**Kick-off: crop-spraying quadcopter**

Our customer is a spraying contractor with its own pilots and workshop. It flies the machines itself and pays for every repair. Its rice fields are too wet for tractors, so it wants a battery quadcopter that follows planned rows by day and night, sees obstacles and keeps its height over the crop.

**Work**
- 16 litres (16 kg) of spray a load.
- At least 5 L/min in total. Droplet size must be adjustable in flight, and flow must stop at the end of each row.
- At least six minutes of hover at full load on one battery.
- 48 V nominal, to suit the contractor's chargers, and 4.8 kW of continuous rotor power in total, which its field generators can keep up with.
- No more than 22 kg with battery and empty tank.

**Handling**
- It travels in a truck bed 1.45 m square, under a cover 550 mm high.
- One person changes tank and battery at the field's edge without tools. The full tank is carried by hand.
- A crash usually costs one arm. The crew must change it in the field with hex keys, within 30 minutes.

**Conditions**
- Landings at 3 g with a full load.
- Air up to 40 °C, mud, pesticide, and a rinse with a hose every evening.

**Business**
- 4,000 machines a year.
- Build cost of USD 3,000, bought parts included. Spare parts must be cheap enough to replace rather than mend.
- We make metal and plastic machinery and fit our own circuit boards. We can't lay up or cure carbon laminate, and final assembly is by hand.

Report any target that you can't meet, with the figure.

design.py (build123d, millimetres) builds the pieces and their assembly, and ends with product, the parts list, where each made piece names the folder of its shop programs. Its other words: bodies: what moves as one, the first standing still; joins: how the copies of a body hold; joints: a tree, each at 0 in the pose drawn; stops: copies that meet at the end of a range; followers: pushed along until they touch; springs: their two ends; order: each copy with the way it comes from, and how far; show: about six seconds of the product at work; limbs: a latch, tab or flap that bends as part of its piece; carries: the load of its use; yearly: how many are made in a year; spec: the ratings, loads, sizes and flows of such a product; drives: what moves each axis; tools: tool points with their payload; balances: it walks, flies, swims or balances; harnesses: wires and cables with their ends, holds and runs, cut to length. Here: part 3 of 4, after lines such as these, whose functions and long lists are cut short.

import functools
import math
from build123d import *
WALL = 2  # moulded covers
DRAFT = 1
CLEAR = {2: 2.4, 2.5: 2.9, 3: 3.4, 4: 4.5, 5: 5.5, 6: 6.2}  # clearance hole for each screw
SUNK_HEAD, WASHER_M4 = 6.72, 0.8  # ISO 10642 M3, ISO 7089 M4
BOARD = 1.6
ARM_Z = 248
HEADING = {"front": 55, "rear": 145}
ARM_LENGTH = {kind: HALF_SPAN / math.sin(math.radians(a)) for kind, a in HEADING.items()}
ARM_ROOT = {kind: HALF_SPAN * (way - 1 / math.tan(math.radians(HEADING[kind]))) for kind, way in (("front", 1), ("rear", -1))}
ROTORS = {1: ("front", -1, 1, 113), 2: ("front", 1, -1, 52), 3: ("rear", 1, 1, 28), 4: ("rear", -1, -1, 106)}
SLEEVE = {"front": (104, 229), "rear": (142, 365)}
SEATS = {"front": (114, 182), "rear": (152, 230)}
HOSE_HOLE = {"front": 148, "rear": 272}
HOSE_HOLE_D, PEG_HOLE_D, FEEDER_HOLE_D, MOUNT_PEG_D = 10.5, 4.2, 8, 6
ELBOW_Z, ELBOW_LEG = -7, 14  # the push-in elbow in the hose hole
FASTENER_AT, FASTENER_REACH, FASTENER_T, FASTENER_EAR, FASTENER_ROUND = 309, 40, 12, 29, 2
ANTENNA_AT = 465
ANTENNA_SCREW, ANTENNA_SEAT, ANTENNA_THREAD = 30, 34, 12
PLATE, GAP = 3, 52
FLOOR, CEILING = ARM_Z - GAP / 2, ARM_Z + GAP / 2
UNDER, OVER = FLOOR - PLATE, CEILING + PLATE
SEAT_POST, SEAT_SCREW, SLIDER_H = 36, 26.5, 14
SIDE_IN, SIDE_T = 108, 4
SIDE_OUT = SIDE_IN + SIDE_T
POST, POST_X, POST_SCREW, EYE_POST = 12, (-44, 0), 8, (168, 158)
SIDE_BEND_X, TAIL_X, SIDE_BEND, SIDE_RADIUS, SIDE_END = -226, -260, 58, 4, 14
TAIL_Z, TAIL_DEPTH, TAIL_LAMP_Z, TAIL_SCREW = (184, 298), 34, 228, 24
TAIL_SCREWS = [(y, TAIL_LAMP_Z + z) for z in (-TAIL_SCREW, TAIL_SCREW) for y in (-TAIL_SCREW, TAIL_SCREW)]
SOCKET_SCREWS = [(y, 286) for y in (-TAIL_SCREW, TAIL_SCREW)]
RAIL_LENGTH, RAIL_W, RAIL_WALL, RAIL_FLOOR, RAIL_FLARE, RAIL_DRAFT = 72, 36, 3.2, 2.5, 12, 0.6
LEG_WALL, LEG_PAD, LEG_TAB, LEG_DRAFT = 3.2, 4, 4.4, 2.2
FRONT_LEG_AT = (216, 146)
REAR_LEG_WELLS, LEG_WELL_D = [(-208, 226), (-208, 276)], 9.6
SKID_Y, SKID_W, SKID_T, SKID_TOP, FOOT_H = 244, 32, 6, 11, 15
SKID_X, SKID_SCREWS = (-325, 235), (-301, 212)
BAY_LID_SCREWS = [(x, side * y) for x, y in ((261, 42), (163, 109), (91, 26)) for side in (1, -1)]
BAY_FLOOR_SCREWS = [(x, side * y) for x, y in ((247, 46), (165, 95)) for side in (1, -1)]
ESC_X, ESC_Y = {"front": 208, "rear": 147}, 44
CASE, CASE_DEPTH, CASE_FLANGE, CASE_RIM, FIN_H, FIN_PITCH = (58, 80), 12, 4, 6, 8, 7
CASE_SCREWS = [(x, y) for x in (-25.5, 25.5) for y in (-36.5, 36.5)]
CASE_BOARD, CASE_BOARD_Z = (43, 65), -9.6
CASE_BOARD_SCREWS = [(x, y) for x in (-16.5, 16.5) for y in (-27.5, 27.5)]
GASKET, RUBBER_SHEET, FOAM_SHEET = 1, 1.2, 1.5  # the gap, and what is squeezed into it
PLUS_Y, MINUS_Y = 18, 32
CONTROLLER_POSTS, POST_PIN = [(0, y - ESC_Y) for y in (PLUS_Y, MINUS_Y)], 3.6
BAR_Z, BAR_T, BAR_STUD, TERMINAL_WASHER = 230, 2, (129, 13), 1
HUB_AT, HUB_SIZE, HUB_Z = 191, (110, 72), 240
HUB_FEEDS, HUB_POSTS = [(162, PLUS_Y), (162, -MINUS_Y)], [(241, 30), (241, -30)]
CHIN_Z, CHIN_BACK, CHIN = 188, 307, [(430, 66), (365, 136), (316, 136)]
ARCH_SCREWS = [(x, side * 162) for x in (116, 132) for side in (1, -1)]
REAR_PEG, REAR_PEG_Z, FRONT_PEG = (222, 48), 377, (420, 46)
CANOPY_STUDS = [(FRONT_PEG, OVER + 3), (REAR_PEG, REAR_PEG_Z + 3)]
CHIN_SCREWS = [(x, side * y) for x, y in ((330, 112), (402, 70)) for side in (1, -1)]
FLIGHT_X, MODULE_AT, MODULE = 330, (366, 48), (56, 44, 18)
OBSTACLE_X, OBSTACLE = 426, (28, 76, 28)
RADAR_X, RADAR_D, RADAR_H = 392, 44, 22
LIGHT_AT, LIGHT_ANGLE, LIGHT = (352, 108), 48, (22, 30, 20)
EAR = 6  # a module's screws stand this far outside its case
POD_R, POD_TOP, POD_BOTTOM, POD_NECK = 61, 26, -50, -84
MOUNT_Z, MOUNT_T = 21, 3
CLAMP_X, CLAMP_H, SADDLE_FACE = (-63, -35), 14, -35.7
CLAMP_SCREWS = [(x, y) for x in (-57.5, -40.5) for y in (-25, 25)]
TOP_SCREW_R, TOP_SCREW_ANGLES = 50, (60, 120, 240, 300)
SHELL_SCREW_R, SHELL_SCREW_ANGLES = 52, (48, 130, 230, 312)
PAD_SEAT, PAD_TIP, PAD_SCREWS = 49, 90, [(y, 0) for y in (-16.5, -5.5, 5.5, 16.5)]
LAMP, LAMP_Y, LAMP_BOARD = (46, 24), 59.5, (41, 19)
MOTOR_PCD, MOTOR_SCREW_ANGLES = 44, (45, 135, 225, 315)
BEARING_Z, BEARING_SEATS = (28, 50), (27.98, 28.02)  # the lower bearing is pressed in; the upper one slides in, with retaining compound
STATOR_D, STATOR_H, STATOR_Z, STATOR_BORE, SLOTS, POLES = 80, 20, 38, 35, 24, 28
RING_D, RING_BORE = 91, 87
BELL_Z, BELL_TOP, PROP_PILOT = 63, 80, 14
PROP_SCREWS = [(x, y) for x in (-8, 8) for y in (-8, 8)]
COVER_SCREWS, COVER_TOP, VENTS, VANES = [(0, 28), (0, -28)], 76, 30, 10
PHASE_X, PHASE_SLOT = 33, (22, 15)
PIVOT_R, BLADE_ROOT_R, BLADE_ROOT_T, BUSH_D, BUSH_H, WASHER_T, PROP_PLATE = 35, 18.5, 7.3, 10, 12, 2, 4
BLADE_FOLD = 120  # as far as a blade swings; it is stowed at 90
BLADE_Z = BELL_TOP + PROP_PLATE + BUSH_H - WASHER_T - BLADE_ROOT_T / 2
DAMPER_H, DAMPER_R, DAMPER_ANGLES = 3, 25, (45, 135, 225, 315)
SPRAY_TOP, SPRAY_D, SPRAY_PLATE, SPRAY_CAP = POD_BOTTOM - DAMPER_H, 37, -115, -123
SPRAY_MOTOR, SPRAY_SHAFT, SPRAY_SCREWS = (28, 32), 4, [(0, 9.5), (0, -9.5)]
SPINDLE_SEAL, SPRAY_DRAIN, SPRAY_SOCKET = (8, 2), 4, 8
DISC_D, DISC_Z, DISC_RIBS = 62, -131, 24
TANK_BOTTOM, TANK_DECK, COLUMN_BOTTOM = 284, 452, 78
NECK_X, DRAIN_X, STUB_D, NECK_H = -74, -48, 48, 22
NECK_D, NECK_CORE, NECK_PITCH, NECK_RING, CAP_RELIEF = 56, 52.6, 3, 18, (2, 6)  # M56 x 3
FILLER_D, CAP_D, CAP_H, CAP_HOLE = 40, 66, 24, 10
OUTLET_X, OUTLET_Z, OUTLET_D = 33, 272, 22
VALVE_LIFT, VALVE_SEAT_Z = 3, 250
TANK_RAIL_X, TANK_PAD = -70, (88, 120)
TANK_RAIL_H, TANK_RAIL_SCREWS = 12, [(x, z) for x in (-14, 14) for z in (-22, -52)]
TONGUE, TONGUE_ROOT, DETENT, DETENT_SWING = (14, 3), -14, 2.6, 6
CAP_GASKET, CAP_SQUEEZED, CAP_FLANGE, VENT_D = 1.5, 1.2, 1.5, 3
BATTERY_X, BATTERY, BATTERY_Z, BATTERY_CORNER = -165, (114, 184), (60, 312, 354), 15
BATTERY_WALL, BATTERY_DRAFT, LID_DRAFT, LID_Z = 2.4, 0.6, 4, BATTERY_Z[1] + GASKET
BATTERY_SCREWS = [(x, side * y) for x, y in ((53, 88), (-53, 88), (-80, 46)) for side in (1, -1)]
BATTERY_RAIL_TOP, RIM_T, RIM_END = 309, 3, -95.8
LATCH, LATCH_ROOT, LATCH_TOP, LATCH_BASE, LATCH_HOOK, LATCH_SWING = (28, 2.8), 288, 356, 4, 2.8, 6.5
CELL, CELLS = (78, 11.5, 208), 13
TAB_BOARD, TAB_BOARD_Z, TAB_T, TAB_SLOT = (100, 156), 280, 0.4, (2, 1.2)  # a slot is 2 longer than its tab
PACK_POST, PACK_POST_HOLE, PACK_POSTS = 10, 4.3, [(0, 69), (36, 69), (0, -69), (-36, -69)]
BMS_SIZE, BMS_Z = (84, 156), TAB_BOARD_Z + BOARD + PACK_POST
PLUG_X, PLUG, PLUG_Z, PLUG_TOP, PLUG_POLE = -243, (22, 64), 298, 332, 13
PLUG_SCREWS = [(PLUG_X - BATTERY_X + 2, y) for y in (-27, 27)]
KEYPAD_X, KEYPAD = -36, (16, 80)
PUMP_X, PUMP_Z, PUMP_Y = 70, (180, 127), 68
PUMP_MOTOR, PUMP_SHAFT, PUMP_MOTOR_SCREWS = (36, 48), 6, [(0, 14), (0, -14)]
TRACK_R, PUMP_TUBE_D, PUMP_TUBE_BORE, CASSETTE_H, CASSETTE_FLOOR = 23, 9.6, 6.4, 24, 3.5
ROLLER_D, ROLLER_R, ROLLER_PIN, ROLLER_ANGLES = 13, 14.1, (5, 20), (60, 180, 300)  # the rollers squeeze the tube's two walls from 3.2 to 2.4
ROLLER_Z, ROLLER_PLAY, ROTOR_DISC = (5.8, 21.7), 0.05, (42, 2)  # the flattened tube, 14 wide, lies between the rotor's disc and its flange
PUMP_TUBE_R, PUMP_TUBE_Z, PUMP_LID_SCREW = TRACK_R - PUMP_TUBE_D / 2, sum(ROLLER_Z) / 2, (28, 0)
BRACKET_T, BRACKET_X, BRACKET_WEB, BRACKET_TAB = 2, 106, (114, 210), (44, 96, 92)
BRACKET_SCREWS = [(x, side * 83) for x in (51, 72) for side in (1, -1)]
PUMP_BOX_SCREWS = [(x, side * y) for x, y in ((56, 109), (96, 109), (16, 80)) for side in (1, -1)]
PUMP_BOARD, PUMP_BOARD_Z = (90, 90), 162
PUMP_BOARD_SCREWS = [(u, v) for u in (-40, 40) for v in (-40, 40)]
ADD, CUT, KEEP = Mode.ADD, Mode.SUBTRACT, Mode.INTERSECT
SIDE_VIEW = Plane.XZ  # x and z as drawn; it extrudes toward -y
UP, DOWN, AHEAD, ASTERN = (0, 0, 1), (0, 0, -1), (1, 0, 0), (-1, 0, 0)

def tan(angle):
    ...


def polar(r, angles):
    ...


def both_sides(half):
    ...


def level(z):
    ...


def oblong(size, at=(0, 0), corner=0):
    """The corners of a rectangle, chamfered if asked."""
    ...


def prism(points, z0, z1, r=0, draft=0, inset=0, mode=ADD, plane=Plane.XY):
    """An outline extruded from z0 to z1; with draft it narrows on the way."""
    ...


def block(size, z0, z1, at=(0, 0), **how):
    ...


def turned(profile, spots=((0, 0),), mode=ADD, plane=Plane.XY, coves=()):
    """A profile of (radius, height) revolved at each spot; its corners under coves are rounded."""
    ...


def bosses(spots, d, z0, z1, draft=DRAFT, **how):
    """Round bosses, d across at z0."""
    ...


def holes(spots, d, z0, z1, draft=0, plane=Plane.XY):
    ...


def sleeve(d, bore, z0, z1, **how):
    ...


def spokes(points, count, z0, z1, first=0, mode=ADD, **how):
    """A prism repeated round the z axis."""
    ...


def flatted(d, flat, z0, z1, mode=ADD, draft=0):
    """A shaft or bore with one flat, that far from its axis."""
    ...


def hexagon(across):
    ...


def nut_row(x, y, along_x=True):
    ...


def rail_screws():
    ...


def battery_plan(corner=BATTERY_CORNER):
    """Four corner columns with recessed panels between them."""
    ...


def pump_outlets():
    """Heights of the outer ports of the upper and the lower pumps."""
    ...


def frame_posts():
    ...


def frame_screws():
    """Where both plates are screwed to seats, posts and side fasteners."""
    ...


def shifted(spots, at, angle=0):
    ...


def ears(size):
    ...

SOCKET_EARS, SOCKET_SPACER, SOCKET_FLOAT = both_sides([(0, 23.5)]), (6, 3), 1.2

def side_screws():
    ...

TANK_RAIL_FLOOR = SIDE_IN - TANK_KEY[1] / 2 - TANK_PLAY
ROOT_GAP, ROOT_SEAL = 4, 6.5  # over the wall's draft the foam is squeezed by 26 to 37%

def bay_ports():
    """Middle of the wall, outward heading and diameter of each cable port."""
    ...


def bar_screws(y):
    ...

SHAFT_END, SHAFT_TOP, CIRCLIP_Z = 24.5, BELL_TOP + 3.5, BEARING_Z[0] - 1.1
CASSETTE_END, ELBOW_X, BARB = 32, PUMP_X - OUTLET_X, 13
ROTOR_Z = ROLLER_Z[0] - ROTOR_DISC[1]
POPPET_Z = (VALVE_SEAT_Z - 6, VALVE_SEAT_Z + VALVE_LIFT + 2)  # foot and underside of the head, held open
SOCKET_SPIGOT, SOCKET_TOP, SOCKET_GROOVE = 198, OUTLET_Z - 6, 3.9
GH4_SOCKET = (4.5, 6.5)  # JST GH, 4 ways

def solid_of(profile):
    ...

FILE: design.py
def make_phase_grommet():
    with BuildPart() as bush:
        for grow, z0, z1, mode in ((0, 0, MOUNT_T, ADD), (3, -1, 0, ADD), (-2.4, -1, MOUNT_T, CUT)):
            with BuildSketch(level(z0)):
                SlotOverall(*(size + grow for size in PHASE_SLOT), rotation=90)
            extrude(amount=z1 - z0, mode=mode)
    return bush.part


def o_ring(bore, cord):
    with BuildPart() as seal:
        Torus((bore + cord) / 2, cord / 2)
    return seal.part


def make_spindle_seal():
    r, h, shaft = SPINDLE_SEAL[0] / 2, SPINDLE_SEAL[1], SPRAY_SHAFT / 2
    return solid_of([(shaft + 0.4, 0), (r, 0), (r, -h), (r - 0.9, -h), (r - 1, -0.7), (shaft + 0.4, 0.2 - h), (shaft - 0.15, 0.4 - h)])


def make_canopy_stud():
    with BuildPart() as stud:
        turned([(0, -7), (1.5, -7), (1.5, 0), (1.95, 0), (1.95, 7.5), (2.6, 8.4), (2.6, 9), (1.2, 11), (0, 11)])
        prism(hexagon(7), 0, 1.5)
    return stud.part


def make_circlip():
    with BuildPart() as clip:
        sleeve(15.4, 11.5, 0, 1)
        block((3.2, 7), 0, 1, at=(7.6, 0), r=1)
        block((6, 1), 0, 1, at=(7, 0), mode=CUT)
    return clip.part


def make_lifting_eye():
    with BuildPart() as eye:
        turned([(0, -10), (2, -10), (2, 0), (5, 0), (4, 4), (0, 4)])
        with Locations(Pos(0, 0, 12) * Rot(0, 90, 0)):
            Torus(9, 2)
    return eye.part


def make_stator():
    r, top = STATOR_D / 2, STATOR_Z + STATOR_H
    with BuildPart() as stator:
        sleeve(56, STATOR_BORE + 0.04, STATOR_Z, top)
        spokes(both_sides([(r - 0.2, 4.2), (r - 1.5, 4.2), (r - 2, 1.8), (27, 1.8)]), SLOTS, STATOR_Z, top)
        spokes(both_sides([(r - 2.5, 4.4), (28.5, 3.3)]), SLOTS, STATOR_Z - 3, top + 3)  # coils
    return stator.part


def make_magnet_ring():
    with BuildPart() as rotor:
        sleeve(RING_D, RING_BORE + 0.04, STATOR_Z - 2, BELL_Z)
        spokes(oblong((3.2, 7.4), (STATOR_D / 2 + 2.1, 0)), POLES, STATOR_Z, STATOR_Z + STATOR_H)
    return rotor.part


def make_atomiser_motor():
    with BuildPart() as motor:
        bosses([(0, 0)], SPRAY_MOTOR[0], 0, SPRAY_MOTOR[1], draft=0)
        holes([(0, 0)], SPRAY_SHAFT + 0.06, 0, 20)
        holes(SPRAY_SCREWS, 3, 0, 6.5)
        bosses([(0, 0)], 8, SPRAY_MOTOR[1], SPRAY_MOTOR[1] + SPRAY_SOCKET, draft=0)  # sealed M8 socket, IEC 61076-2-104
    return motor.part


def make_atomiser_spindle():
    end = DISC_Z + 2 - SPRAY_PLATE
    with BuildPart() as spindle:
        bosses([(0, 0)], SPRAY_SHAFT, end + 8, 19.9, draft=0)
        flatted(SPRAY_SHAFT, 1.5, end, end + 8)
        holes([(0, 0)], 2, end, end + 6)
    return spindle.part


def make_pump_motor():
    face = -BRACKET_T
    with BuildPart() as motor:
        r, back = PUMP_MOTOR[0] / 2, face - PUMP_MOTOR[1]
        turned([(0, back), (r - 0.5, back), (r - 0.5, face - 20), (r, face - 20), (r, face), (8, face), (8, 2), (0, 2)])
        holes([(0, 0)], PUMP_SHAFT + 0.06, -16, 2)
        holes(PUMP_MOTOR_SCREWS, 3, face - 6.5, face)
    return motor.part


def make_pump_shaft():
    with BuildPart() as shaft:
        bosses([(0, 0)], PUMP_SHAFT, -15.9, ROTOR_Z, draft=0)
        flatted(PUMP_SHAFT, 2.5, ROTOR_Z, 18)
    return shaft.part


def make_pump_tube():
    with BuildPart() as tube:
        with BuildLine(level(PUMP_TUBE_Z)) as path:
            Line((CASSETTE_END + 1, PUMP_TUBE_R), (0, PUMP_TUBE_R))
            ThreePointArc((0, PUMP_TUBE_R), (-PUMP_TUBE_R, 0), (0, -PUMP_TUBE_R))
            Line((0, -PUMP_TUBE_R), (CASSETTE_END + 1, -PUMP_TUBE_R))
        with BuildSketch(Plane((CASSETTE_END + 1, PUMP_TUBE_R, PUMP_TUBE_Z), z_dir=(1, 0, 0))):
            Circle(PUMP_TUBE_D / 2)
            Circle(PUMP_TUBE_BORE / 2, mode=CUT)
        sweep(path=path.wire())
    return tube.part


def make_tube_elbow():
    with BuildPart() as elbow:
        block((8, 8), -4, 4)
        bosses([(0, 0)], PUMP_TUBE_BORE + 0.4, 0, -13, draft=0, plane=Plane.YZ)
        bosses([(0, 0)], 4.6, 0, BARB, draft=0)
        holes([(0, 0)], 4.8, 2, -13, plane=Plane.YZ)
        holes([(0, 0)], 3, 0, BARB)
    return elbow.part


MANIFOLD_REACH, MANIFOLD_PORTS = 20, (PUMP_Z[0] - PUMP_TUBE_R, PUMP_Z[1] + PUMP_TUBE_R)


def make_arm_elbow():
    """Its mouth lies inside the sleeve's surface, so the arm slides through collar and seats."""
    with BuildPart() as elbow:
        Sphere(HOSE_HOLE_D / 2 + 0.3)
        for plane in (Plane.YX, Plane.YZ):
            bosses([(0, 0)], HOSE_HOLE_D - 0.1, 0, ELBOW_LEG, draft=0, plane=plane)
        for plane in (Plane.YX, Plane.YZ):
            holes([(0, 0)], 4, -2.5, ELBOW_LEG, plane=plane)
    return elbow.part


def make_manifold():
    ports = [(0, z) for z in MANIFOLD_PORTS]
    with BuildPart() as manifold:
        bosses([(0, 0)], 16, MANIFOLD_PORTS[1] - 6, SOCKET_SPIGOT + 12, draft=0)
        bosses(ports, 4.6, -MANIFOLD_REACH, MANIFOLD_REACH, draft=0, plane=SIDE_VIEW)
        holes([(0, 0)], 9, MANIFOLD_PORTS[1] - 3, SOCKET_SPIGOT)
        holes([(0, 0)], 11.58, SOCKET_SPIGOT, SOCKET_SPIGOT + 12, draft=-0.7)
        holes(ports, 3, -MANIFOLD_REACH, MANIFOLD_REACH, plane=SIDE_VIEW)
    return manifold.part


STRAINER_H = 56


def make_strainer():
    with BuildPart() as strainer:
        turned([(0, 0), (NECK_CORE / 2 - 0.2, 0), (NECK_CORE / 2 - 0.2, CAP_FLANGE), (21, CAP_FLANGE), (21, 5), (17, 5), (15, 38), (4.3, 42), (4.3, STRAINER_H),
                (3, STRAINER_H), (3, 40), (13.5, 36.5), (15.5, 1.5), (0, 1.5)])
        spokes(oblong((8, 1.5), (15, 0)), 16, 6, 34, mode=CUT)
    return strainer.part


def make_level_sensor():
    with BuildPart() as sensor:
        turned([(0, 0), (NECK_CORE / 2 - 0.2, 0), (NECK_CORE / 2 - 0.2, -CAP_FLANGE), (21, -CAP_FLANGE), (21, -2.3), (FILLER_D / 2 - 0.4, -2.3), (FILLER_D / 2 - 0.4, -22),
                (4, -26), (4, -318), (12, -320), (12, -344), (0, -348)])
        r = CAP_HOLE / 2
        holes([(0, 0)], CAP_HOLE + 3, 0, -8)
        turned([(r - 1.5, -8), (r - 0.2, -8), (r - 0.2, 3.1), (r + 0.6, 3.1), (r - 0.6, 5.2), (r - 1.5, 5.2)])  # split stud that keeps it in the cap
        spokes(oblong((CAP_HOLE + 2, 2)), 4, -7, 6, mode=CUT)
        holes([(0, 0)], VENT_D, 0, -14)  # breather
        holes([(0, -12)], VENT_D, 0, FILLER_D, plane=Plane.YZ)
    return sensor.part


def module(size):
    """A sealed case with two mounting ears."""
    with BuildPart() as case:
        block(size[:2], 0, size[2], r=3)
        block((10, size[1] + 2 * EAR + 8), 0, 3, r=3)
        holes(ears(size), CLEAR[3], 0, 3)
    return case.part


SMA_Y, SMA_OUT = 14, 6


def radio_module():
    with BuildPart() as radio:
        add(module(MODULE))
        bosses([(y, MODULE[2] / 2) for y in (-SMA_Y, SMA_Y)], 6.3, 0, -MODULE[0] / 2 - SMA_OUT, draft=0, plane=Plane.YZ)
        for y in range(-15, 16, 6):
            block((MODULE[0] - 10, 3), MODULE[2] - 2, MODULE[2], at=(0, y), mode=CUT)
    return radio.part


def make_obstacle_unit():
    with BuildPart() as unit:
        add(module(OBSTACLE))
        bosses([(y, OBSTACLE[2] / 2) for y in (-22, 22)], 20, 0, OBSTACLE[0] / 2 + 6, draft=0, plane=Plane.YZ)
    return unit.part


def make_searchlight():
    with BuildPart() as light:
        add(module(LIGHT))
        bosses([(0, LIGHT[2] / 2)], 17, 0, LIGHT[0] / 2 + 4, draft=0, plane=Plane.YZ)
    return light.part


def make_terrain_radar():
    with BuildPart() as radar:
        turned([(0, 0), (RADAR_D / 2, 0), (RADAR_D / 2 - 1, 5 - RADAR_H), (RADAR_D / 2 - 6, -RADAR_H), (0, -RADAR_H)])
        block((10, RADAR_D + 2 * EAR + 8), -3, 0, r=3)
        holes(ears((0, RADAR_D)), CLEAR[3], -3, 0)
        block(GH4_SOCKET, -3.2, 0, mode=CUT)
    return radar.part


ANTENNA_STUD = 11


def antenna(profile):
    """Its U.FL jack is in the end of the stud."""
    return solid_of([(0, -ANTENNA_STUD), (ANTENNA_THREAD / 2, -ANTENNA_STUD), (ANTENNA_THREAD / 2, 0), *profile, (0, profile[-1][1])])


CELL_Z, CELL_TABS = BATTERY_Z[0] + 9.5, [(-20, 20), (18, 24)]  # place and width of each tab; the wide one can't enter a narrow slot
CELL_YS = [(k - CELLS // 2) * CELL[1] for k in range(CELLS)]


def make_cell():
    with BuildPart() as cell:
        block(CELL[:2], CELL_Z, CELL_Z + CELL[2], r=2)
        block((CELL[0] - 4, 2.4), CELL_Z + CELL[2], TAB_BOARD_Z)  # the pouch's sealed edge
        for x, wide in CELL_TABS:
            block((wide, TAB_T), TAB_BOARD_Z, TAB_BOARD_Z + 4, at=(x, 0))
    return cell.part


def pad(size, thick, r=0):
    with BuildPart() as sheet:
        block(size, 0, thick, r=r)
    return sheet.part


def make_cell_cushion():
    return pad((CELL[0] + 4, CELLS * CELL[1] + 8), 3, r=8)


CELL_COLLAR, CELL_COLLAR_Z = 8, (150, 262)


def make_cell_collar():
    """Foam packing between the stack of cells and the case"""
    with BuildPart() as collar:
        prism(battery_plan(), 0, CELL_COLLAR, r=3, inset=2)
        block((CELL[0], CELLS * CELL[1]), 0, CELL_COLLAR, r=2, inset=0.8, mode=CUT)
    return collar.part


BLADE_YS, GUIDE_PINS = range(-18, 19, 6), shifted(PLUG_SCREWS, (BATTERY_X - PLUG_X, 0))

def make_battery_plug():
    """Its sprung contacts follow the blades, which have more play than the rails leave."""
    with BuildPart() as plug:
        block(PLUG, PLUG_Z, PLUG_TOP, r=3)
        for y in BLADE_YS:
            block((10.8, 2.3), PLUG_Z, PLUG_Z + 11, at=(0, y), mode=CUT)
        holes(GUIDE_PINS, 6.4, PLUG_Z, PLUG_TOP - 3)
        holes(GUIDE_PINS, CLEAR[3], PLUG_Z, PLUG_TOP)
    return plug.part


SOCKET_BACK, SOCKET_H = TAIL_X + SIDE_T - PLUG_X, 24


def make_battery_socket():
    with BuildPart() as socket:
        block((PLUG[0] / 2 - SOCKET_BACK, PLUG[1]), PLUG_Z - SOCKET_H, PLUG_Z, at=((PLUG[0] / 2 + SOCKET_BACK) / 2, 0), r=2)
        for y in BLADE_YS:
            block((10, 1.5), PLUG_Z, PLUG_Z + 8.5, at=(0, y))
            block((10, 1.5), PLUG_Z + 8.5, PLUG_Z + 10, at=(0, y), draft=18)
        turned([(0, PLUG_Z), (2.9, PLUG_Z), (2.9, PLUG_Z + 13), (1, PLUG_Z + 18), (0, PLUG_Z + 18)], GUIDE_PINS)  # they enter before the blades
        holes(SOCKET_SCREWS, 4, SOCKET_BACK, SOCKET_BACK + 10, plane=Plane.YZ)
    return socket.part


def make_key_pad():
    with BuildPart() as keys:
        block(KEYPAD, 0, 0.8, r=6.8, inset=0.2)
        bosses([(0, -28)], 10, 0.8, 1.6, draft=20)
        bosses([(0, y) for y in range(-12, 33, 8)], 3, 0.8, 1.2)
        block((6.5, 10), -5, 0)
        block(GH4_SOCKET, -5, -1.8, mode=CUT)
    return keys.part


# ======== Where each copy goes, in the order of assembly
# Screws into metal are set with thread locker, which also seals those that enter the compartment

PLACES, BODIES, JOINS, JOINTS, DRIVES = {}, {"frame": []}, [], [], []
HERE, FLIP = Location(), Rot(180, 0, 0)


def point(at, *xyz):
    return [round(v, 3) for v in (at * Pos(*xyz)).position]


def heading(at, way):
    return [round(v, 6) for v in (at * Pos(*way)).position - at.position]


def copy_of(piece, at, body="frame"):
    PLACES.setdefault(piece, []).append(at)
    name = f"{piece}-{len(PLACES[piece])}"
    BODIES.setdefault(body, []).append(name)
    return name


def join(how, first, *others):
    JOINS.extend([first, other, how] for other in others)


class Bench:
    """The steps that build one sub-assembly; places and ways are given in its own frame."""

    def __init__(self, name, at=HERE, body="frame", steps=None):
        self.name, self.at, self.body, self.steps = name, at, body, [] if steps is None else steps

    def on(self, at=HERE, body=None):
        return Bench(self.name, self.at * at, body or self.body, self.steps)

    def step(self, names, way=UP, travel=60, **more):
        self.steps.append({"put": names, **({"from": heading(self.at, way), "travel": travel} if self.steps and not more else more)})
        return names

    def put(self, piece, at=HERE, way=UP, travel=60, **more):
        return self.step([copy_of(piece, self.at * at, self.body)], way, travel, **more)[0]

    def many(self, piece, spots, z, way=UP, travel=30, turn=None):
        """Copies at spots on the level z; those that come from below are turned over."""
        turn = turn or (HERE if way == UP else FLIP)
        return self.step([copy_of(piece, self.at * Pos(x, y, z) * turn, self.body) for x, y in spots], way, travel)

    def unit(self, fixed, moving, body, at=HERE, way=UP, travel=60):
        return self.step([copy_of(fixed, self.at * at, self.body), copy_of(moving, self.at * at, body)], way, travel)

    def take(self, other, way=UP, travel=80, **more):
        self.steps.append({"group": other.name, "steps": other.steps})
        self.step([f"@{other.name}"], way, travel, **more)


def arm_frame(kind, side):
    return Pos(ARM_ROOT[kind], 0, ARM_Z) * Rot(0, 0, side * HEADING[kind])


def facing(origin, way, x_dir=None):
    return Plane(origin=origin, x_dir=x_dir, z_dir=way).location


def squeezed(sheet, gap):
    """Sets a gasket in the middle of its narrower gap."""
    return Pos(0, 0, (gap - sheet) / 2)


def driven(name, at, axis, by, rated, peak, rpm):
    JOINTS.append({"name": name, "type": "hinge", "on": "frame", "moves": name, "at": point(at, 0, 0, 0), "axis": heading(at, axis)})
    DRIVES.append({"joint": name, "by": by, "rated": rated, "peak": peak, "speed": 6 * rpm, "brake": False})


ARM = {n: arm_frame(*row[:2]) for n, row in ROTORS.items()}
POD = {n: ARM[n] * Pos(ARM_LENGTH[row[0]], 0, 0) for n, row in ROTORS.items()}
CONTROLLER = {n: Pos(ESC_X[kind], side * ESC_Y, UNDER - GASKET) * Rot(0, 0, 90 - 90 * side) for n, (kind, side, *_) in ROTORS.items()}
PUMP = {n: facing((PUMP_X, side * (PUMP_Y + BRACKET_T), PUMP_Z[kind == "rear"]), (0, side, 0), ASTERN) for n, (kind, side, *_) in ROTORS.items()}
FLIGHT = Pos(FLIGHT_X, 0, OVER + GASKET) * FLIP
ROOT_BUNG, POD_BUNG = 6, -86  # from the arm's root, and from the motor's axis


def cased_board(name, at, board, posts=()):
    bench = Bench(name, at)
    case = bench.put("Finned case")
    join("glue", case, bench.put("Thermal pad", Pos(0, 0, -CASE_DEPTH)))
    card = bench.put(board, Pos(0, 0, CASE_BOARD_Z))
    bench.many("Screw M2.5x8", CASE_BOARD_SCREWS, CASE_BOARD_Z + BOARD)
    if posts:
        join("solder", card, *bench.many("Power post", posts, CASE_BOARD_Z + BOARD))
    bench.put("Case gasket", squeezed(RUBBER_SHEET, GASKET))
    return bench


def lamp(name, at):
    bench = Bench(name, at)
    join("glue", bench.put("Lamp lens"), bench.put("Lamp board", Pos(0, 0, -BOARD), DOWN, 20))
    return bench


def motor(n):
    """Carrier, lower bearing and stator; the bell brings the upper bearing on its shaft, which is pressed into the lower one over an anvil."""
    hand, angle = ROTORS[n][2:]
    name, spin = f"rotor {n}", Pos(POD[n].position) * Rot(0, 0, angle)
    bench = Bench(f"motor {n}", POD[n])
    carrier = bench.put("Stator carrier")
    lower = bench.unit("Bearing outer ring", "Bearing inner ring", name, Pos(0, 0, BEARING_Z[0]), DOWN, 30)
    stator = bench.put("Wound stator")
    rotor = Bench(f"bell {n}", spin, name)
    bell, shaft = rotor.put("Motor bell"), rotor.put("Motor shaft")
    upper = rotor.on(body=bench.body).unit("Bearing outer ring", "Bearing inner ring", name, Pos(0, 0, BEARING_Z[1]), DOWN)
    magnets = rotor.put("Magnet ring", way=DOWN)
    bench.take(rotor)
    join("snap", shaft, bench.on(body=name).put("Circlip", Pos(0, 0, CIRCLIP_Z + 0.05), DOWN, 20))
    join("press", carrier, lower[0])
    join("press", shaft, bell, lower[1], upper[1])
    join("glue", carrier, stator, upper[0])  # retaining compound
    join("glue", bell, magnets)
    join("glue", bench.put("Motor mount", way=DOWN), bench.put("Phase grommet", Pos(PHASE_X, 0, MOUNT_Z), DOWN, 20))
    bench.many("Screw M4x12", polar(MOTOR_PCD / 2, MOTOR_SCREW_ANGLES), MOUNT_Z, DOWN)
    driven(name, spin * Pos(0, 0, STATOR_Z), (0, 0, hand), [stator, magnets], 4.5, 9, 3700)  # 93 N at 2600 rpm and 4.1 N m; 191 N at 3700 rpm and 8.5 N m
    return bench


def propeller(main, n):
    """Blades and clamps are bolted up on the bench, and go onto the motor as one."""
    hand, angle = ROTORS[n][2:]
    name, spin = f"rotor {n}", Pos(POD[n].position) * Rot(0, 0, angle)
    hub, bench, pivots = main.on(spin, name), Bench(f"propeller {n}", spin, name), polar(PIVOT_R, (0, 180))
    low = BELL_TOP + PROP_PLATE
    high = low + BUSH_H
    bench.put("Propeller clamp", Pos(0, 0, BELL_TOP))
    bench.many("Blade bush", pivots, low)  # the bolt is torqued against it, and the wave washer, halfway through its travel, sets the friction
    bench.many("Wave washer", pivots, low)
    washers = bench.many("Friction washer", pivots, BLADE_Z - BLADE_ROOT_T / 2 - WASHER_T)
    for k, letter in enumerate("ab"):
        at, body = Rot(0, 0, 180 * k) * Pos(PIVOT_R, 0, BLADE_Z), f"blade {n}{letter}"
        blade = bench.on(body=body).put("Blade CCW" if hand > 0 else "Blade CW", at)
        JOINTS.append({"name": body, "type": "hinge", "on": name, "moves": body, "at": point(spin * at, 0, 0, 0), "axis": UP, "range": [-BLADE_FOLD, BLADE_FOLD], "holds_by": [washers[k], blade]})
    bench.many("Friction washer", pivots, high - WASHER_T)
    bench.put("Upper clamp", Pos(0, 0, high))
    bench.many("Pivot bolt", pivots, high + PROP_PLATE, travel=40)
    bench.many("Lock nut M6", pivots, BELL_TOP, DOWN)
    hub.put("Cooling cover")
    hub.many("Screw M3x8", COVER_SCREWS, COVER_TOP)
    hub.take(bench)
    hub.many("Screw M4x12", PROP_SCREWS, low, travel=40)


def atomiser(n):
    name, at = f"disc {n}", Pos(0, 0, SPRAY_PLATE)
    bench = Bench(f"atomiser {n}", POD[n])
    plate = bench.put("Atomiser plate")
    join("press", plate, bench.put("Spindle seal", at))
    unit = bench.unit("Atomiser motor", "Atomiser spindle", name, at)
    bench.many("Button screw M3x8", SPRAY_SCREWS, SPRAY_PLATE - 3, DOWN)
    join("weld", plate, bench.put("Atomiser body"), bench.put("Feed cap", way=DOWN))
    driven(name, POD[n] * at, DOWN, unit, 0.03, 0.075, 16000)  # 8500 rpm at full flow; this way round the drag tightens the disc's screw
    return bench


def arm(n):
    kind = ROTORS[n][0]
    bench, along = Bench(f"arm {n}", ARM[n]), lambda x: facing((x, 0, 0), AHEAD, (0, 1, 0))
    tube = bench.put(f"{kind.title()} arm")
    join("glue", tube, bench.put(f"{kind.title()} sleeve", way=ASTERN, travel=240))
    elbow = bench.put("Arm elbow", Pos(HOSE_HOLE[kind], 0, ELBOW_Z), path=[(0, 0, 8), heading(bench.at, (SLEEVE[kind][0] - HOSE_HOLE[kind] - 30, 0, 0))])
    join("glue", tube, elbow)
    join("press", tube, bench.put("Root bung", along(SLEEVE[kind][0] + ROOT_BUNG), ASTERN), bench.put("Pod bung", along(ARM_LENGTH[kind] + POD_BUNG), AHEAD, 70))
    pod = bench.on(Pos(ARM_LENGTH[kind], 0, 0))
    pod.take(motor(n))
    join("clamp", pod.put("Motor clamp", way=DOWN), tube)
    pod.many("Screw M4x25", CLAMP_SCREWS, -CLAMP_H, DOWN)
    if kind == "rear":
        mast = bench.on(Pos(ANTENNA_AT, 0, 0))
        for aerial, turn, way in (("RTK antenna", HERE, UP), ("Link antenna", FLIP, DOWN)):
            half = Bench(f"{aerial} {n}", mast.at * turn)
            join("clamp", half.put("Antenna clamp"), tube)
            half.put(aerial, Pos(0, 0, ANTENNA_SEAT))
            half.many("Antenna nut", [(0, 0)], ANTENNA_SEAT - 3.5, DOWN, 40)
            mast.take(half, way)
        mast.many("Screw M3x14", both_sides([(0, ANTENNA_SCREW)]), 4.5)
        mast.many("Lock nut M3", both_sides([(0, ANTENNA_SCREW)]), -4.5, DOWN)
    pod.put("Pod pad", way=AHEAD)
    pod.on(Plane.YZ.location).many("Screw M3x8", PAD_SCREWS, PAD_SEAT + 3, travel=50)
    pod.put("Upper shell", travel=90)
    pod.put("Top shell")
    pod.many("Plastics screw M3x12", polar(TOP_SCREW_R, TOP_SCREW_ANGLES), MOUNT_Z, DOWN, 50)
    for side in (1, -1):
        pod.take(lamp(f"lamp {n} {side:+d}", POD[n] * facing((0, side * LAMP_Y, 0), (0, side, 0), AHEAD)), DOWN, 40)
    pod.put("Lower shell", way=DOWN)
    pod.many("Plastics screw M3x8", polar(SHELL_SCREW_R, SHELL_SCREW_ANGLES), -WALL, DOWN, 60)
    pod.many("Atomiser damper", polar(DAMPER_R, DAMPER_ANGLES), POD_BOTTOM, DOWN)
    pod.take(atomiser(n), DOWN)
    pod.many("Plastics screw M3x12", polar(DAMPER_R, DAMPER_ANGLES), SPRAY_TOP - 3, DOWN, 90)
    pod.on(body=f"disc {n}").put("Spray disc", way=DOWN)
    pod.on(body=f"disc {n}").many("Screw M2x6", [(0, 0)], DISC_Z, DOWN)
    return bench


def pump_unit():
    bench = Bench("pump unit")
    bracket = bench.put("Pump bracket")
    join("press", bracket, *bench.many("Clinch nut M4", BRACKET_SCREWS, UNDER - BRACKET_T, DOWN, 20))
    web = bench.on(facing((BRACKET_X + BRACKET_T, 0, PUMP_BOARD_Z), ASTERN, (0, -1, 0)))
    join("press", bracket, *web.many("Clinch standoff", PUMP_BOARD_SCREWS, 0, DOWN, turn=HERE))
    web.put("Pump board", Pos(0, 0, 6), travel=80)
    web.many("Screw M3x6", PUMP_BOARD_SCREWS, 6 + BOARD, travel=80)
    for n, at in PUMP.items():
        name, head = f"pump {n}", bench.on(at)
        unit = head.unit("Pump motor", "Pump motor shaft", name, way=DOWN, travel=30)
        head.steps[-1] = {"put": unit, "path": [heading(at, (0, 0, -24)), (-80, 0, 0)]}
        head.put("Pump cassette")
        head.many("Countersunk screw M3x10", PUMP_MOTOR_SCREWS, CASSETTE_FLOOR)
        wheel, pins = Bench(f"pump rotor {n}", at, name), polar(ROLLER_R, ROLLER_ANGLES)
        spool = wheel.put("Pump rotor")
        for pin, outward in zip(pins, polar(1, ROLLER_ANGLES)):
            wheel.put("Pump roller", Pos(*pin, ROLLER_Z[0]), (*outward, 0), 20)  # each also turns freely on its pin
        join("press", spool, *wheel.many("Roller pin", pins, ROTOR_Z))
        head.take(wheel, travel=60)  # slips onto the shaft's flat; the cover keeps it there
        loop = Bench(f"pump tube {n}", at)
        tube = loop.put("Pump tube")
        ports = (-PUMP_TUBE_R, PUMP_TUBE_R)
        outlet = next(y for y in ports for z in pump_outlets() if abs(point(at, 0, y, 0)[2] - z) < 1)
        for y in ports:
            join("press", tube, loop.put("Tube elbow", Pos(ELBOW_X, y, PUMP_TUBE_Z) * (HERE if y == outlet else FLIP), AHEAD, 30))
        head.take(loop, travel=30)
        head.put("Pump cover")
        head.many("Plastics screw M3x12", [PUMP_LID_SCREW], CASSETTE_H + WALL)
        driven(name, at, UP if outlet < 0 else DOWN, unit, 0.35, 0.85, 600)  # toward the outlet; 2.6 mL a turn gives 1.4 L/min at 540 rpm
    return bench


def side_frame(side):
    """A side frame with its rails and rear leg."""
    hand, wall = "Left" if side > 0 else "Right", facing((0, 0, 0), (0, side, 0), (-side, 0, 0))
    bench, inboard = Bench(f"{hand.lower()} side"), (0, -side, 0)
    on_wall = lambda piece, spots, y, *way: bench.on(wall).many(piece, [(-side * x, z) for x, z in spots], y, *way)
    frame = bench.put(f"{hand} side frame")
    join("press", frame, *bench.on(Plane.YZ.location).many("Clinch nut M4", [(y, z) for y, z in TAIL_SCREWS if y * side > 0], TAIL_X + SIDE_T))
    join("press", frame, *on_wall("Clinch nut M4", REAR_LEG_WELLS, SIDE_IN, DOWN))
    bench.put(f"{hand} rear leg", way=(0, side, 0))
    for rail, x, top in (("Guide rail", BATTERY_X, BATTERY_RAIL_TOP), ("Tank rail", TANK_RAIL_X, TANK_BOTTOM)):
        bench.put(rail, Pos(x, side * SIDE_IN, top) * Rot(0, 0, 90 + 90 * side), inboard)
    bench.put("Nut bar", facing((BATTERY_X, side * (SIDE_IN - RAIL_FLOOR), BATTERY_RAIL_TOP - RAIL_LENGTH / 2), (0, side, 0), UP), inboard)
    for screw, spots in (("Screw M4x16", rail_screws()), ("Screw M4x12", REAR_LEG_WELLS)):
        on_wall("Washer M4", spots, SIDE_OUT + LEG_TAB)
        on_wall(screw, spots, SIDE_OUT + LEG_TAB + WASHER_M4)
    on_wall("Plastics screw M4x14", side_screws()[2], SIDE_OUT)
    return bench, wall


def battery():
    bench = Bench("battery", Pos(BATTERY_X, 0, 0), "battery")
    case, cushion = bench.put("Battery case"), bench.put("Cell cushion", Pos(0, 0, CELL_Z - 3), travel=260)
    stack = Bench("cells", bench.at, "battery")
    cells = [stack.put("Cell", Pos(0, y, 0), (0, 1, 0)) for y in CELL_YS]
    for one, other in zip(cells, cells[1:]):
        join("glue", one, other)
    for z in CELL_COLLAR_Z:
        join("glue", stack.put("Cell collar", Pos(0, 0, z), travel=160), cells[0], cells[-1])
    links = Bench("tab board", bench.at * Pos(0, 0, TAB_BOARD_Z), "battery")
    join("solder", links.put("Tab board"), *links.many("Pack post", PACK_POSTS, BOARD), *cells)
    stack.take(links)
    stack.put("Battery board", Pos(0, 0, BMS_Z))
    stack.many("Button screw M4x10", PACK_POSTS, BMS_Z + BOARD)
    join("glue", cushion, case, *cells)
    bench.take(stack, travel=260)
    bench.put("Battery gasket", Pos(0, 0, BATTERY_Z[1]) * squeezed(FOAM_SHEET, GASKET))
    bench.put("Battery plug", Pos(PLUG_X - BATTERY_X, 0, 0))
    top = Bench("battery lid", bench.at, "battery")
    join("glue", top.put("Battery lid"), top.put("Key pad", Pos(KEYPAD_X, 0, BATTERY_Z[2] - 0.6)))
    bench.take(top)
    bench.many("Plastics screw M3x10", PLUG_SCREWS, PLUG_TOP - 3, DOWN, 50)
    bench.many("Plastics screw M3x12", BATTERY_SCREWS, LID_Z + RIM_T, travel=60)
    return bench


def tank():
    bench, outlet = Bench("tank", body="tank"), Pos(OUTLET_X, 0, 0)
    shell = bench.put("Tank")
    join("weld", shell, *bench.many("Neck ring", [(NECK_X, 0)], TANK_DECK + 3), *bench.many("Neck ring", [(DRAIN_X, 0)], COLUMN_BOTTOM - 3, DOWN))
    valve = Bench("outlet valve", outlet, "tank")
    body = valve.put("Valve body")
    valve.put("Valve spring", Pos(0, 0, POPPET_Z[1] + 2), DOWN)
    moving = valve.on(body="poppet")
    join("press", moving.put("Valve poppet", way=DOWN), moving.put("Poppet ring", Pos(0, 0, POPPET_Z[1] - 1), DOWN))  # stretched on
    join("weld", body, valve.put("Valve seat", way=DOWN), shell)
    bench.take(valve, DOWN, 260)
    drain = bench.on(Pos(DRAIN_X, 0, COLUMN_BOTTOM - NECK_H - 0.1) * FLIP)
    gasket, floor = squeezed(CAP_GASKET, CAP_SQUEEZED), Pos(0, 0, CAP_SQUEEZED + CAP_FLANGE)
    sieve = Bench("strainer", drain.at, "tank")
    join("press", sieve.put("Strainer", floor * FLIP), sieve.put("Cap gasket", gasket, DOWN, 70))
    drain.take(sieve, travel=70)
    drain.put("Tank cap", floor)  # it unscrews like the filler cap, to clean the strainer
    closure = Bench("filler cap", Pos(NECK_X, 0, TANK_DECK + NECK_H), "filler cap")  # cap, gauge and gasket come off as one
    gauge = closure.put("Level sensor", floor)
    join("press", gauge, closure.put("Cap gasket", gasket, DOWN, 380))
    join("snap", closure.put("Tank cap", floor), gauge)
    bench.take(closure, travel=380)
    return bench


def centre_frame(main):
    main.put("Lower plate", Pos(0, 0, UNDER))
    main.step([copy_of("Arm seat", ARM[n] * Pos(along, 0, 0)) for n, (kind, *_) in ROTORS.items() for along in SEATS[kind]])
    main.many("Frame post", frame_posts(), ARM_Z, travel=60)
    main.step([copy_of("Side fastener", ARM[n] * facing((FASTENER_AT + FASTENER_T / 2, 0, 0), AHEAD, (0, ROTORS[n][1], 0))) for n in (3, 4)])
    main.many("Button screw M4x10", frame_screws(), UNDER, DOWN)
    bay = Bench("compartment")
    wall = bay.put("Compartment")
    for n, (kind, *_) in ROTORS.items():
        gap = ROOT_GAP + GAP / 2 * tan(DRAFT)
        face = facing((SLEEVE[kind][0] - gap, 0, 0), (1, 0, -tan(DRAFT)))
        join("glue", wall, bay.on(ARM[n]).put("Root seal", face * squeezed(ROOT_SEAL, gap), AHEAD, 20))
    for name, (at, angle, _) in zip(("Nose", "Lead", "Lead", "Signal"), bay_ports()[len(ROTORS):]):
        way = (*polar(1, [angle])[0], 0)
        join("snap", bay.put(f"{name} grommet", facing(at, way, (0, 1, 0)), way, 20), wall)
    main.take(bay)
    join("glue", wall, "Lower plate-1", "Upper plate-1")  # a bead of sealant on each rim; the screws hold it
    main.many("Plastics screw M3x10", BAY_FLOOR_SCREWS, UNDER, DOWN)
    main.many("Board standoff", HUB_POSTS, FLOOR, travel=60)
    main.many("Screw M3x8", HUB_POSTS, UNDER, DOWN)
    for n, at in CONTROLLER.items():
        main.take(cased_board(f"speed controller {n}", at, "Controller board", CONTROLLER_POSTS), DOWN)
        main.on(at).many("Screw M2.5x8", CASE_SCREWS, -CASE_FLANGE, DOWN)
    for pole, side, feed in zip(("Plus", "Minus"), (1, -1), HUB_FEEDS):
        bar = Bench(f"{pole.lower()} bar", Pos(0, 0, BAR_Z))
        join("press", bar.put(f"{pole} bar"), *bar.many("Clinch nut M5", [(BAR_STUD[0], side * BAR_STUD[1])], 0, DOWN))
        bar.many("Feed standoff", [feed], BAR_T)
        bar.many("Button screw M3x5", [feed], 0, DOWN)
        main.take(bar)
    main.many("Button screw M4x10", [*bar_screws(PLUS_Y), *bar_screws(MINUS_Y)], BAR_Z + BAR_T, travel=60)
    main.put("Hub board", Pos(HUB_AT, 0, HUB_Z))
    main.many("Screw M3x6", [*HUB_FEEDS, *HUB_POSTS], HUB_Z + BOARD, travel=50)


def underside(main):
    for hand, side in (("Left", 1), ("Right", -1)):
        leg = Bench(f"{hand.lower()} front leg")
        leg.put(f"{hand} front leg")
        leg.put("Nut bar", Pos(FRONT_LEG_AT[0], side * FRONT_LEG_AT[1], UNDER - LEG_PAD), (0, -side, 0))
        main.take(leg, DOWN)
    main.many("Screw M4x16", both_sides(nut_row(*FRONT_LEG_AT)), FLOOR, travel=70)
    socket = main.on(Pos(OUTLET_X, 0, 0))
    cup = socket.put("Tank socket", travel=90)
    socket.many("Socket spacer", SOCKET_EARS, FLOOR, travel=60)
    socket.many("Socket washer", SOCKET_EARS, FLOOR + SOCKET_SPACER[1], travel=60)
    socket.many("Screw M3x8", SOCKET_EARS, FLOOR + SOCKET_SPACER[1] + 1, travel=60)
    socket.put("Socket ring", Pos(0, 0, SOCKET_TOP - SOCKET_GROOVE + 1.5))
    join("weld", cup, socket.put("Socket collar", Pos(0, 0, SOCKET_TOP)))
    join("press", cup, socket.put("Manifold", way=DOWN))  # its push-in collet and O-ring grip the spigot
    main.take(pump_unit(), DOWN, 130)
    main.many("Button screw M4x10", BRACKET_SCREWS, FLOOR, travel=70)
    for piece, at, size in (("RTK module", MODULE_AT, MODULE), ("Link module", (MODULE_AT[0], -MODULE_AT[1]), MODULE), ("Obstacle unit", (OBSTACLE_X, 0), OBSTACLE)):
        main.put(piece, Pos(*at, FLOOR))
        main.many("Screw M3x6", shifted(ears(size), at), FLOOR + 3, travel=60)


def upper_deck(main):
    plate = main.put("Upper plate", Pos(0, 0, CEILING))
    main.many("Button screw M4x10", frame_screws(), OVER)
    for side in (1, -1):
        main.put("Lifting eye", facing((EYE_POST[0], side * (EYE_POST[1] + POST / 2), ARM_Z), (0, side, 0), AHEAD), (0, side, 0))
        frame, wall = side_frame(side)
        main.take(frame, ASTERN, 120)
        main.on(wall).many("Button screw M4x10", [(-side * x, z) for x, z in side_screws()[0]], SIDE_IN, DOWN)
        main.put("Skid bar", Pos(0, side * SKID_Y, SKID_TOP - SKID_T / 2), (0, -side, 0))
        main.many("Button screw M4x10", [(x, side * SKID_Y) for x in SKID_SCREWS], FOOT_H)
        light = main.on(Pos(LIGHT_AT[0], side * LIGHT_AT[1], OVER) * Rot(0, 0, side * LIGHT_ANGLE))
        light.put("Searchlight")
        light.many("Screw M3x6", ears(LIGHT), 3)
    main.take(cased_board("flight controller", FLIGHT, "Flight board"))
    main.on(FLIGHT).many("Screw M2.5x8", CASE_SCREWS, -CASE_FLANGE, DOWN)
    for eyelet in main.many("Peg grommet", both_sides([FRONT_PEG]), CEILING + PLATE / 2):
        join("snap", eyelet, plate)
    join("glue", plate, *main.many("Tank pad", both_sides([TANK_PAD]), OVER, turn=FLIP))  # with the rails they carry the tank, so its valve hangs free
    main.put("Battery socket", Pos(PLUG_X, 0, 0))
    main.many("Terminal washer", both_sides([BAR_STUD]), BAR_Z + BAR_T, travel=60)  # the lead's lug lies between it and the bar
    main.many("Terminal screw", both_sides([BAR_STUD]), BAR_Z + BAR_T + TERMINAL_WASHER, travel=60)
    tail = Bench("tail")
    housing = tail.put("Tail housing", Pos(TAIL_X, 0, 0))
    tail.take(lamp("tail lamp", facing((TAIL_X - TAIL_DEPTH + 2.5, 0, TAIL_LAMP_Z), ASTERN, (0, 1, 0))), AHEAD)
    join("glue", housing, "Lamp lens-1")
    main.take(tail, ASTERN)
    back = main.on(Plane.YZ.location)
    main.put("Battery latch", Pos(TAIL_X, 0, 0), ASTERN)
    back.many("Button screw M4x16", SOCKET_SCREWS, TAIL_X - LATCH_BASE, DOWN, 50)
    back.many("Button screw M4x10", TAIL_SCREWS, TAIL_X - 3.5, DOWN, 50)


def arms(main):
    for n, (kind, *_) in ROTORS.items():
        root = main.on(ARM[n])
        root.take(arm(n), AHEAD, 260)
        sleeve_copy = f"{kind.title()} sleeve-{2 - n % 2}"
        for slider in root.many("Arm slider", [(along, 0) for along in SEATS[kind]], 0, travel=40):
            join("clamp", slider, sleeve_copy)
        root.many("Screw M4x25", [(along, y) for along in SEATS[kind] for y in (-SEAT_SCREW, SEAT_SCREW)], SLIDER_H, travel=50)
        if kind == "rear":
            collar = main.on(PLACES["Side fastener"][n - 3] * SIDE_VIEW.location)
            collar.many("Screw M4x16", [(-FASTENER_EAR, -FASTENER_T / 2)], -8, DOWN)
            join("clamp", f"Side fastener-{n - 2}", sleeve_copy)


def covers(main):
    main.put("Pump housing", way=DOWN, travel=230)
    main.many("Screw M3x12", PUMP_BOX_SCREWS, UNDER - 9, DOWN)
    main.put("Cover gasket", Pos(0, 0, OVER) * squeezed(FOAM_SHEET, GASKET))
    main.put("Compartment cover", Pos(0, 0, OVER + GASKET))
    main.many("Plastics screw M3x12", BAY_LID_SCREWS, OVER + GASKET + WALL)
    chin = Bench("chin")
    chin.put("Chin")
    chin.put("Terrain radar", Pos(RADAR_X, 0, CHIN_Z), DOWN)
    chin.many("Plastics screw M3x10", shifted(ears((0, RADAR_D)), (RADAR_X, 0)), CHIN_Z - 3, DOWN)
    main.take(chin, path=[(0, 0, -60), (200, 0, 0)])
    main.many("Screw M3x6", CHIN_SCREWS, UNDER - 3, DOWN, 50)
    arch = main.put("Antenna frame", travel=130)
    main.many("Screw M3x6", ARCH_SCREWS, OVER + 3, travel=50)
    for eyelet in main.many("Peg grommet", both_sides([REAR_PEG]), REAR_PEG_Z - PLATE / 2):
        join("snap", eyelet, arch)
    hood = Bench("canopy")
    canopy = hood.put("Canopy")
    join("glue", canopy, hood.put("Left eye", way=DOWN), hood.put("Right eye", way=DOWN))
    studs = [stud for spot, z in CANOPY_STUDS for stud in hood.many("Canopy stud", both_sides([spot]), z, DOWN)]
    main.take(hood, travel=150)
    for k, stud in enumerate(studs, 1):
        join("snap", stud, f"Peg grommet-{k}")


def aircraft():
    main = Bench("aircraft")
    for stage in (centre_frame, underside, upper_deck, arms, covers):
        stage(main)
    for n in ROTORS:
        propeller(main, n)
    main.take(battery(), travel=BATTERY_LIFT)
    main.take(tank(), travel=TANK_LIFT)
    return main.steps


TANK_LIFT, BATTERY_LIFT = 360, 260
DETENTS_ASIDE = {f"tank detent {k}": DETENT_SWING for k in (1, 2)}  # a pull on the handle cams them back
ORDER = aircraft()
JOINTS += [
    {"name": "tank", "type": "slide", "on": "frame", "moves": "tank", "at": [OUTLET_X, 0, VALVE_SEAT_Z], "axis": UP, "range": [0, TANK_LIFT], "comes_out": True,
     "holds_by": "hand", "after": DETENTS_ASIDE},  # seated, its detents keep it; above them it hangs by its handle
    {"name": "battery", "type": "slide", "on": "frame", "moves": "battery", "at": [BATTERY_X, 0, BATTERY_RAIL_TOP], "axis": UP, "range": [0, BATTERY_LIFT], "comes_out": True,
     "holds_by": "hand", "after": {**DETENTS_ASIDE, "tank": TANK_LIFT, "battery latch": LATCH_SWING}},  # seated, the latch locks it; unlatched, it hangs by its grip
    {"name": "filler cap", "type": "screw", "on": "tank", "moves": "filler cap", "at": [NECK_X, 0, TANK_DECK + NECK_H], "axis": UP, "pitch": NECK_PITCH, "range": [0, 2160], "comes_out": True},
    {"name": "outlet valve", "type": "slide", "on": "tank", "moves": "poppet", "at": [OUTLET_X, 0, VALVE_SEAT_Z], "axis": UP, "range": [-VALVE_LIFT, 0]},
]
DETENTS = [{"name": f"tank detent {k}", "of": f"Tank rail-{k}", "box": [[-TONGUE[0] / 2 - 0.8, 1, -47.5], [TONGUE[0] / 2 + 0.8, TANK_RAIL_H, TONGUE_ROOT]],
            "at": point(at, 0, TANK_RAIL_FLOOR - TONGUE[1] / 2, TONGUE_ROOT), "axis": heading(at, ASTERN), "range": [0, DETENT_SWING]} for k, at in enumerate(PLACES["Tank rail"], 1)]
LATCH_LIMB = {"name": "battery latch", "of": "Battery latch-1", "box": [[-LATCH_BASE - 1, -LATCH[0] / 2 - 1, LATCH_ROOT + 0.5], [LATCH_HOOK, LATCH[0] / 2 + 1, LATCH_TOP + 1]],
              "at": [TAIL_X - LATCH_BASE + LATCH[1] / 2, 0, LATCH_ROOT + 0.5], "axis": [0, -1, 0], "range": [0, LATCH_SWING]}


# ======== Wiring and hoses
# Rails
#   48 V, 119 A in a loaded hover and 200 A at most, capped by the flight controller: 13 cells (320 A), tab board, battery board (200 A fuse, charge and discharge FETs in the plus, shunt in the minus),
#     blade connector (200 A), AWG4 leads, bus bars. The minus is never switched, so all CAN nodes keep one ground.
#   48 V, 7 A: bus bars, hub board; fuses of their own for each atomiser (2 A), the pump board (5 A) and each converter.
#   32 V, 4 A: converter on the pump board. 3.3 V: a regulator on each board, from 12 V.
#   12 V: three converters on the hub board: 4 A for sensors and radios, 1 A for the lamps, and 1 A for the hub's and the flight board's processors alone.
# Loads
#   Rotor motors, 43 A in a hover and 94 A for seconds (35 and 77 A rms in each phase wire): bridge on a controller board, which senses the rotor by its back EMF
#     and limits current and heat by a shunt and a thermistor; arm loom, 4 mm bullet plugs.
#   Atomisers, 0.7 A each: their own drivers, with speed and tacho lines to the hub board; arm loom, sealed M8 plug.
#   Pump motors, 0.9 A each: a FET and diode on the pump board; pump leads, pump loom.
#   Pod and tail lamps: a FET on the hub board; arm looms, plus lead. Searchlights: a FET and a fuse on the flight board.
#   RTK, link, obstacle unit, radar: 12 V through a fuse each and CAN from the flight board; a lead each, nose loom; coax in the rear arm looms.
#   Cell voltages and three thermistors: balance lead from the tab board to the battery board's monitor.
#   Stop: the flight board drops ARM at all four bridges; the battery's key opens its FETs. There are no brakes or electric fans.

PHASES = ["U", "V", "W"]
DRIVE_BUS, PUMP_BUS, LIGHT_BUS = ["CANH", "CANL", "GND", "ARM"], ["+48V", "GND", "CANH", "CANL"], ["+12V_S", "LIGHT"]
NOSE_BUS, TAIL_BUS, KEY_BUS = ["+12V", "+12V", "GND", "GND", "CANH", "CANL", "ARM", "+12V_F"], ["CANH", "CANL", "GND", "+12V_L", "LAMP"], ["+3V3", "GND", "KEY", "GAUGE"]
CELL_NODES, THERMISTORS, BALANCE_Y = [f"CELL{k}" for k in range(CELLS + 1)], {"HEAT1": 0, "HEAT2": 5, "HEAT3": 9}, -14  # each thermistor stands on the foot of its group of cells
COLOURS = {"+": "red", "G": "black", "CANH": "yellow", "CANL": "green", "S": "white", "T": "grey", "A": "orange", "U": "red", "V": "yellow", "W": "black", "PACK": "black", "GAUGE": "white"}
HUB_ARM_SOCKET = {"front": 212, "rear": 181}
HOSE_D, COAX_D, LEAD_Y = 6, 1.8, SIDE_IN - 5.4
HARNESSES = []

# the free lengths of each harness, run by run
FREE_LENGTHS = {
    "Arm hose 1": [440, 153], "Arm hose 2": [440, 153], "Arm hose 3": [610, 153], "Arm hose 4": [610, 153], "Arm loom 1": [52, 490, 145, 95, 190, 155, 155],
    "Arm loom 2": [52, 490, 145, 95, 190, 155, 155], "Arm loom 3": [58, 750, 145, 115, 190, 155, 155, 370, 110, 180, 370, 95, 180],
    "Arm loom 4": [58, 750, 145, 115, 190, 155, 155, 370, 100, 180, 370, 105, 180], "Balance lead": [55], "Controller lead 1": [65], "Controller lead 2": [65],
    "Controller lead 3": [65], "Controller lead 4": [65], "Feed hose 1": [275], "Feed hose 2": [275], "Feed hose 3": [165], "Feed hose 4": [165], "Key lead": [115],
    "Link lead": [90], "Minus lead": [160, 109, 92, 165, 20], "Nose loom": [28, 95], "Obstacle lead": [110], "Pack data": [50], "Pack minus": [52], "Pack plus": [52],
    "Plus lead": [160, 109, 92, 165, 20, 200, 210, 170, 60], "Pump lead 1": [37], "Pump lead 2": [37], "Pump lead 3": [37], "Pump lead 4": [37], "Pump loom": [60, 85],
    "RTK lead": [90], "Radar lead": [165], "Searchlight lead 1": [110], "Searchlight lead 2": [115], "Suction hose 1": [53], "Suction hose 2": [53],
    "Suction hose 3": [53], "Suction hose 4": [53], "Tank hose": [335],
}


def sensor_bus(port):
    return [f"+12V_{port}", "GND", "CANH", "CANL"]


def harness(name, after, ends, runs, **more):
    """A run is a list of stops, or its cover and that list; ... stands for the next free length."""
    lengths = iter(FREE_LENGTHS.get(name, ()))
    cut = lambda stops: [next(lengths, 0) if stop is ... else stop for stop in stops]
    runs = [cut(run) if isinstance(run, list) else {"cover": run[0], "via": cut(run[1])} for run in runs]
    HARNESSES.append({"name": name, "after": after, "ends": ends, "runs": runs, **more})


def on_board(board, ref, **more):
    return {"board": board, "ref": ref, **more}


def on_piece(piece, by, spot, out, at=HERE, row=(0, 1, 0), **more):
    return {"on": piece, "by": by, "at": point(at, *spot), "out": heading(at, out), "row": heading(at, row), **more}


def in_grommet(copy, port, y=0, z=0):
    """The hold at a port of the compartment: 0 in the nose, 1 and 2 for the battery leads, 3 for the signals."""
    return {"by": copy, "at": point(Pos(bay_ports()[len(ROTORS) + port][0]), 0, y, z), "along": AHEAD}


def wire(net, start, end, size="AWG26", amps=0.02):
    return [net, start, end, f"{size} {COLOURS.get(net, COLOURS.get(net[0], 'blue'))}", amps]


def loom(name, after, first, second, nets, way, amps=0.02, size="AWG26", twisted=True, **more):
    """Pin to pin between two ends; the supply wires have that size and current."""
    feeds = [net[0] == "+" or net == "GND" or len(nets) == 2 for net in nets]
    wires = [wire(net, f"a.{k}", f"b.{k}", *((size, amps) if feed else ())) for k, (net, feed) in enumerate(zip(nets, feeds), 1)]
    harness(name, after, {"a": first, "b": second}, [("twisted", ["a", ..., *way, "b"]) if twisted else ["a", ..., *way, "b"]], wires=wires, **more)


def hose(name, after, first, second, run, kind="black PU hose 6x4", d=HOSE_D, **more):
    harness(name, after, {"a": first, "b": second}, [["a", ..., *run, "b"]], cables=[{"kind": kind, "d": d, "from": "a", "to": "b"}], **more)
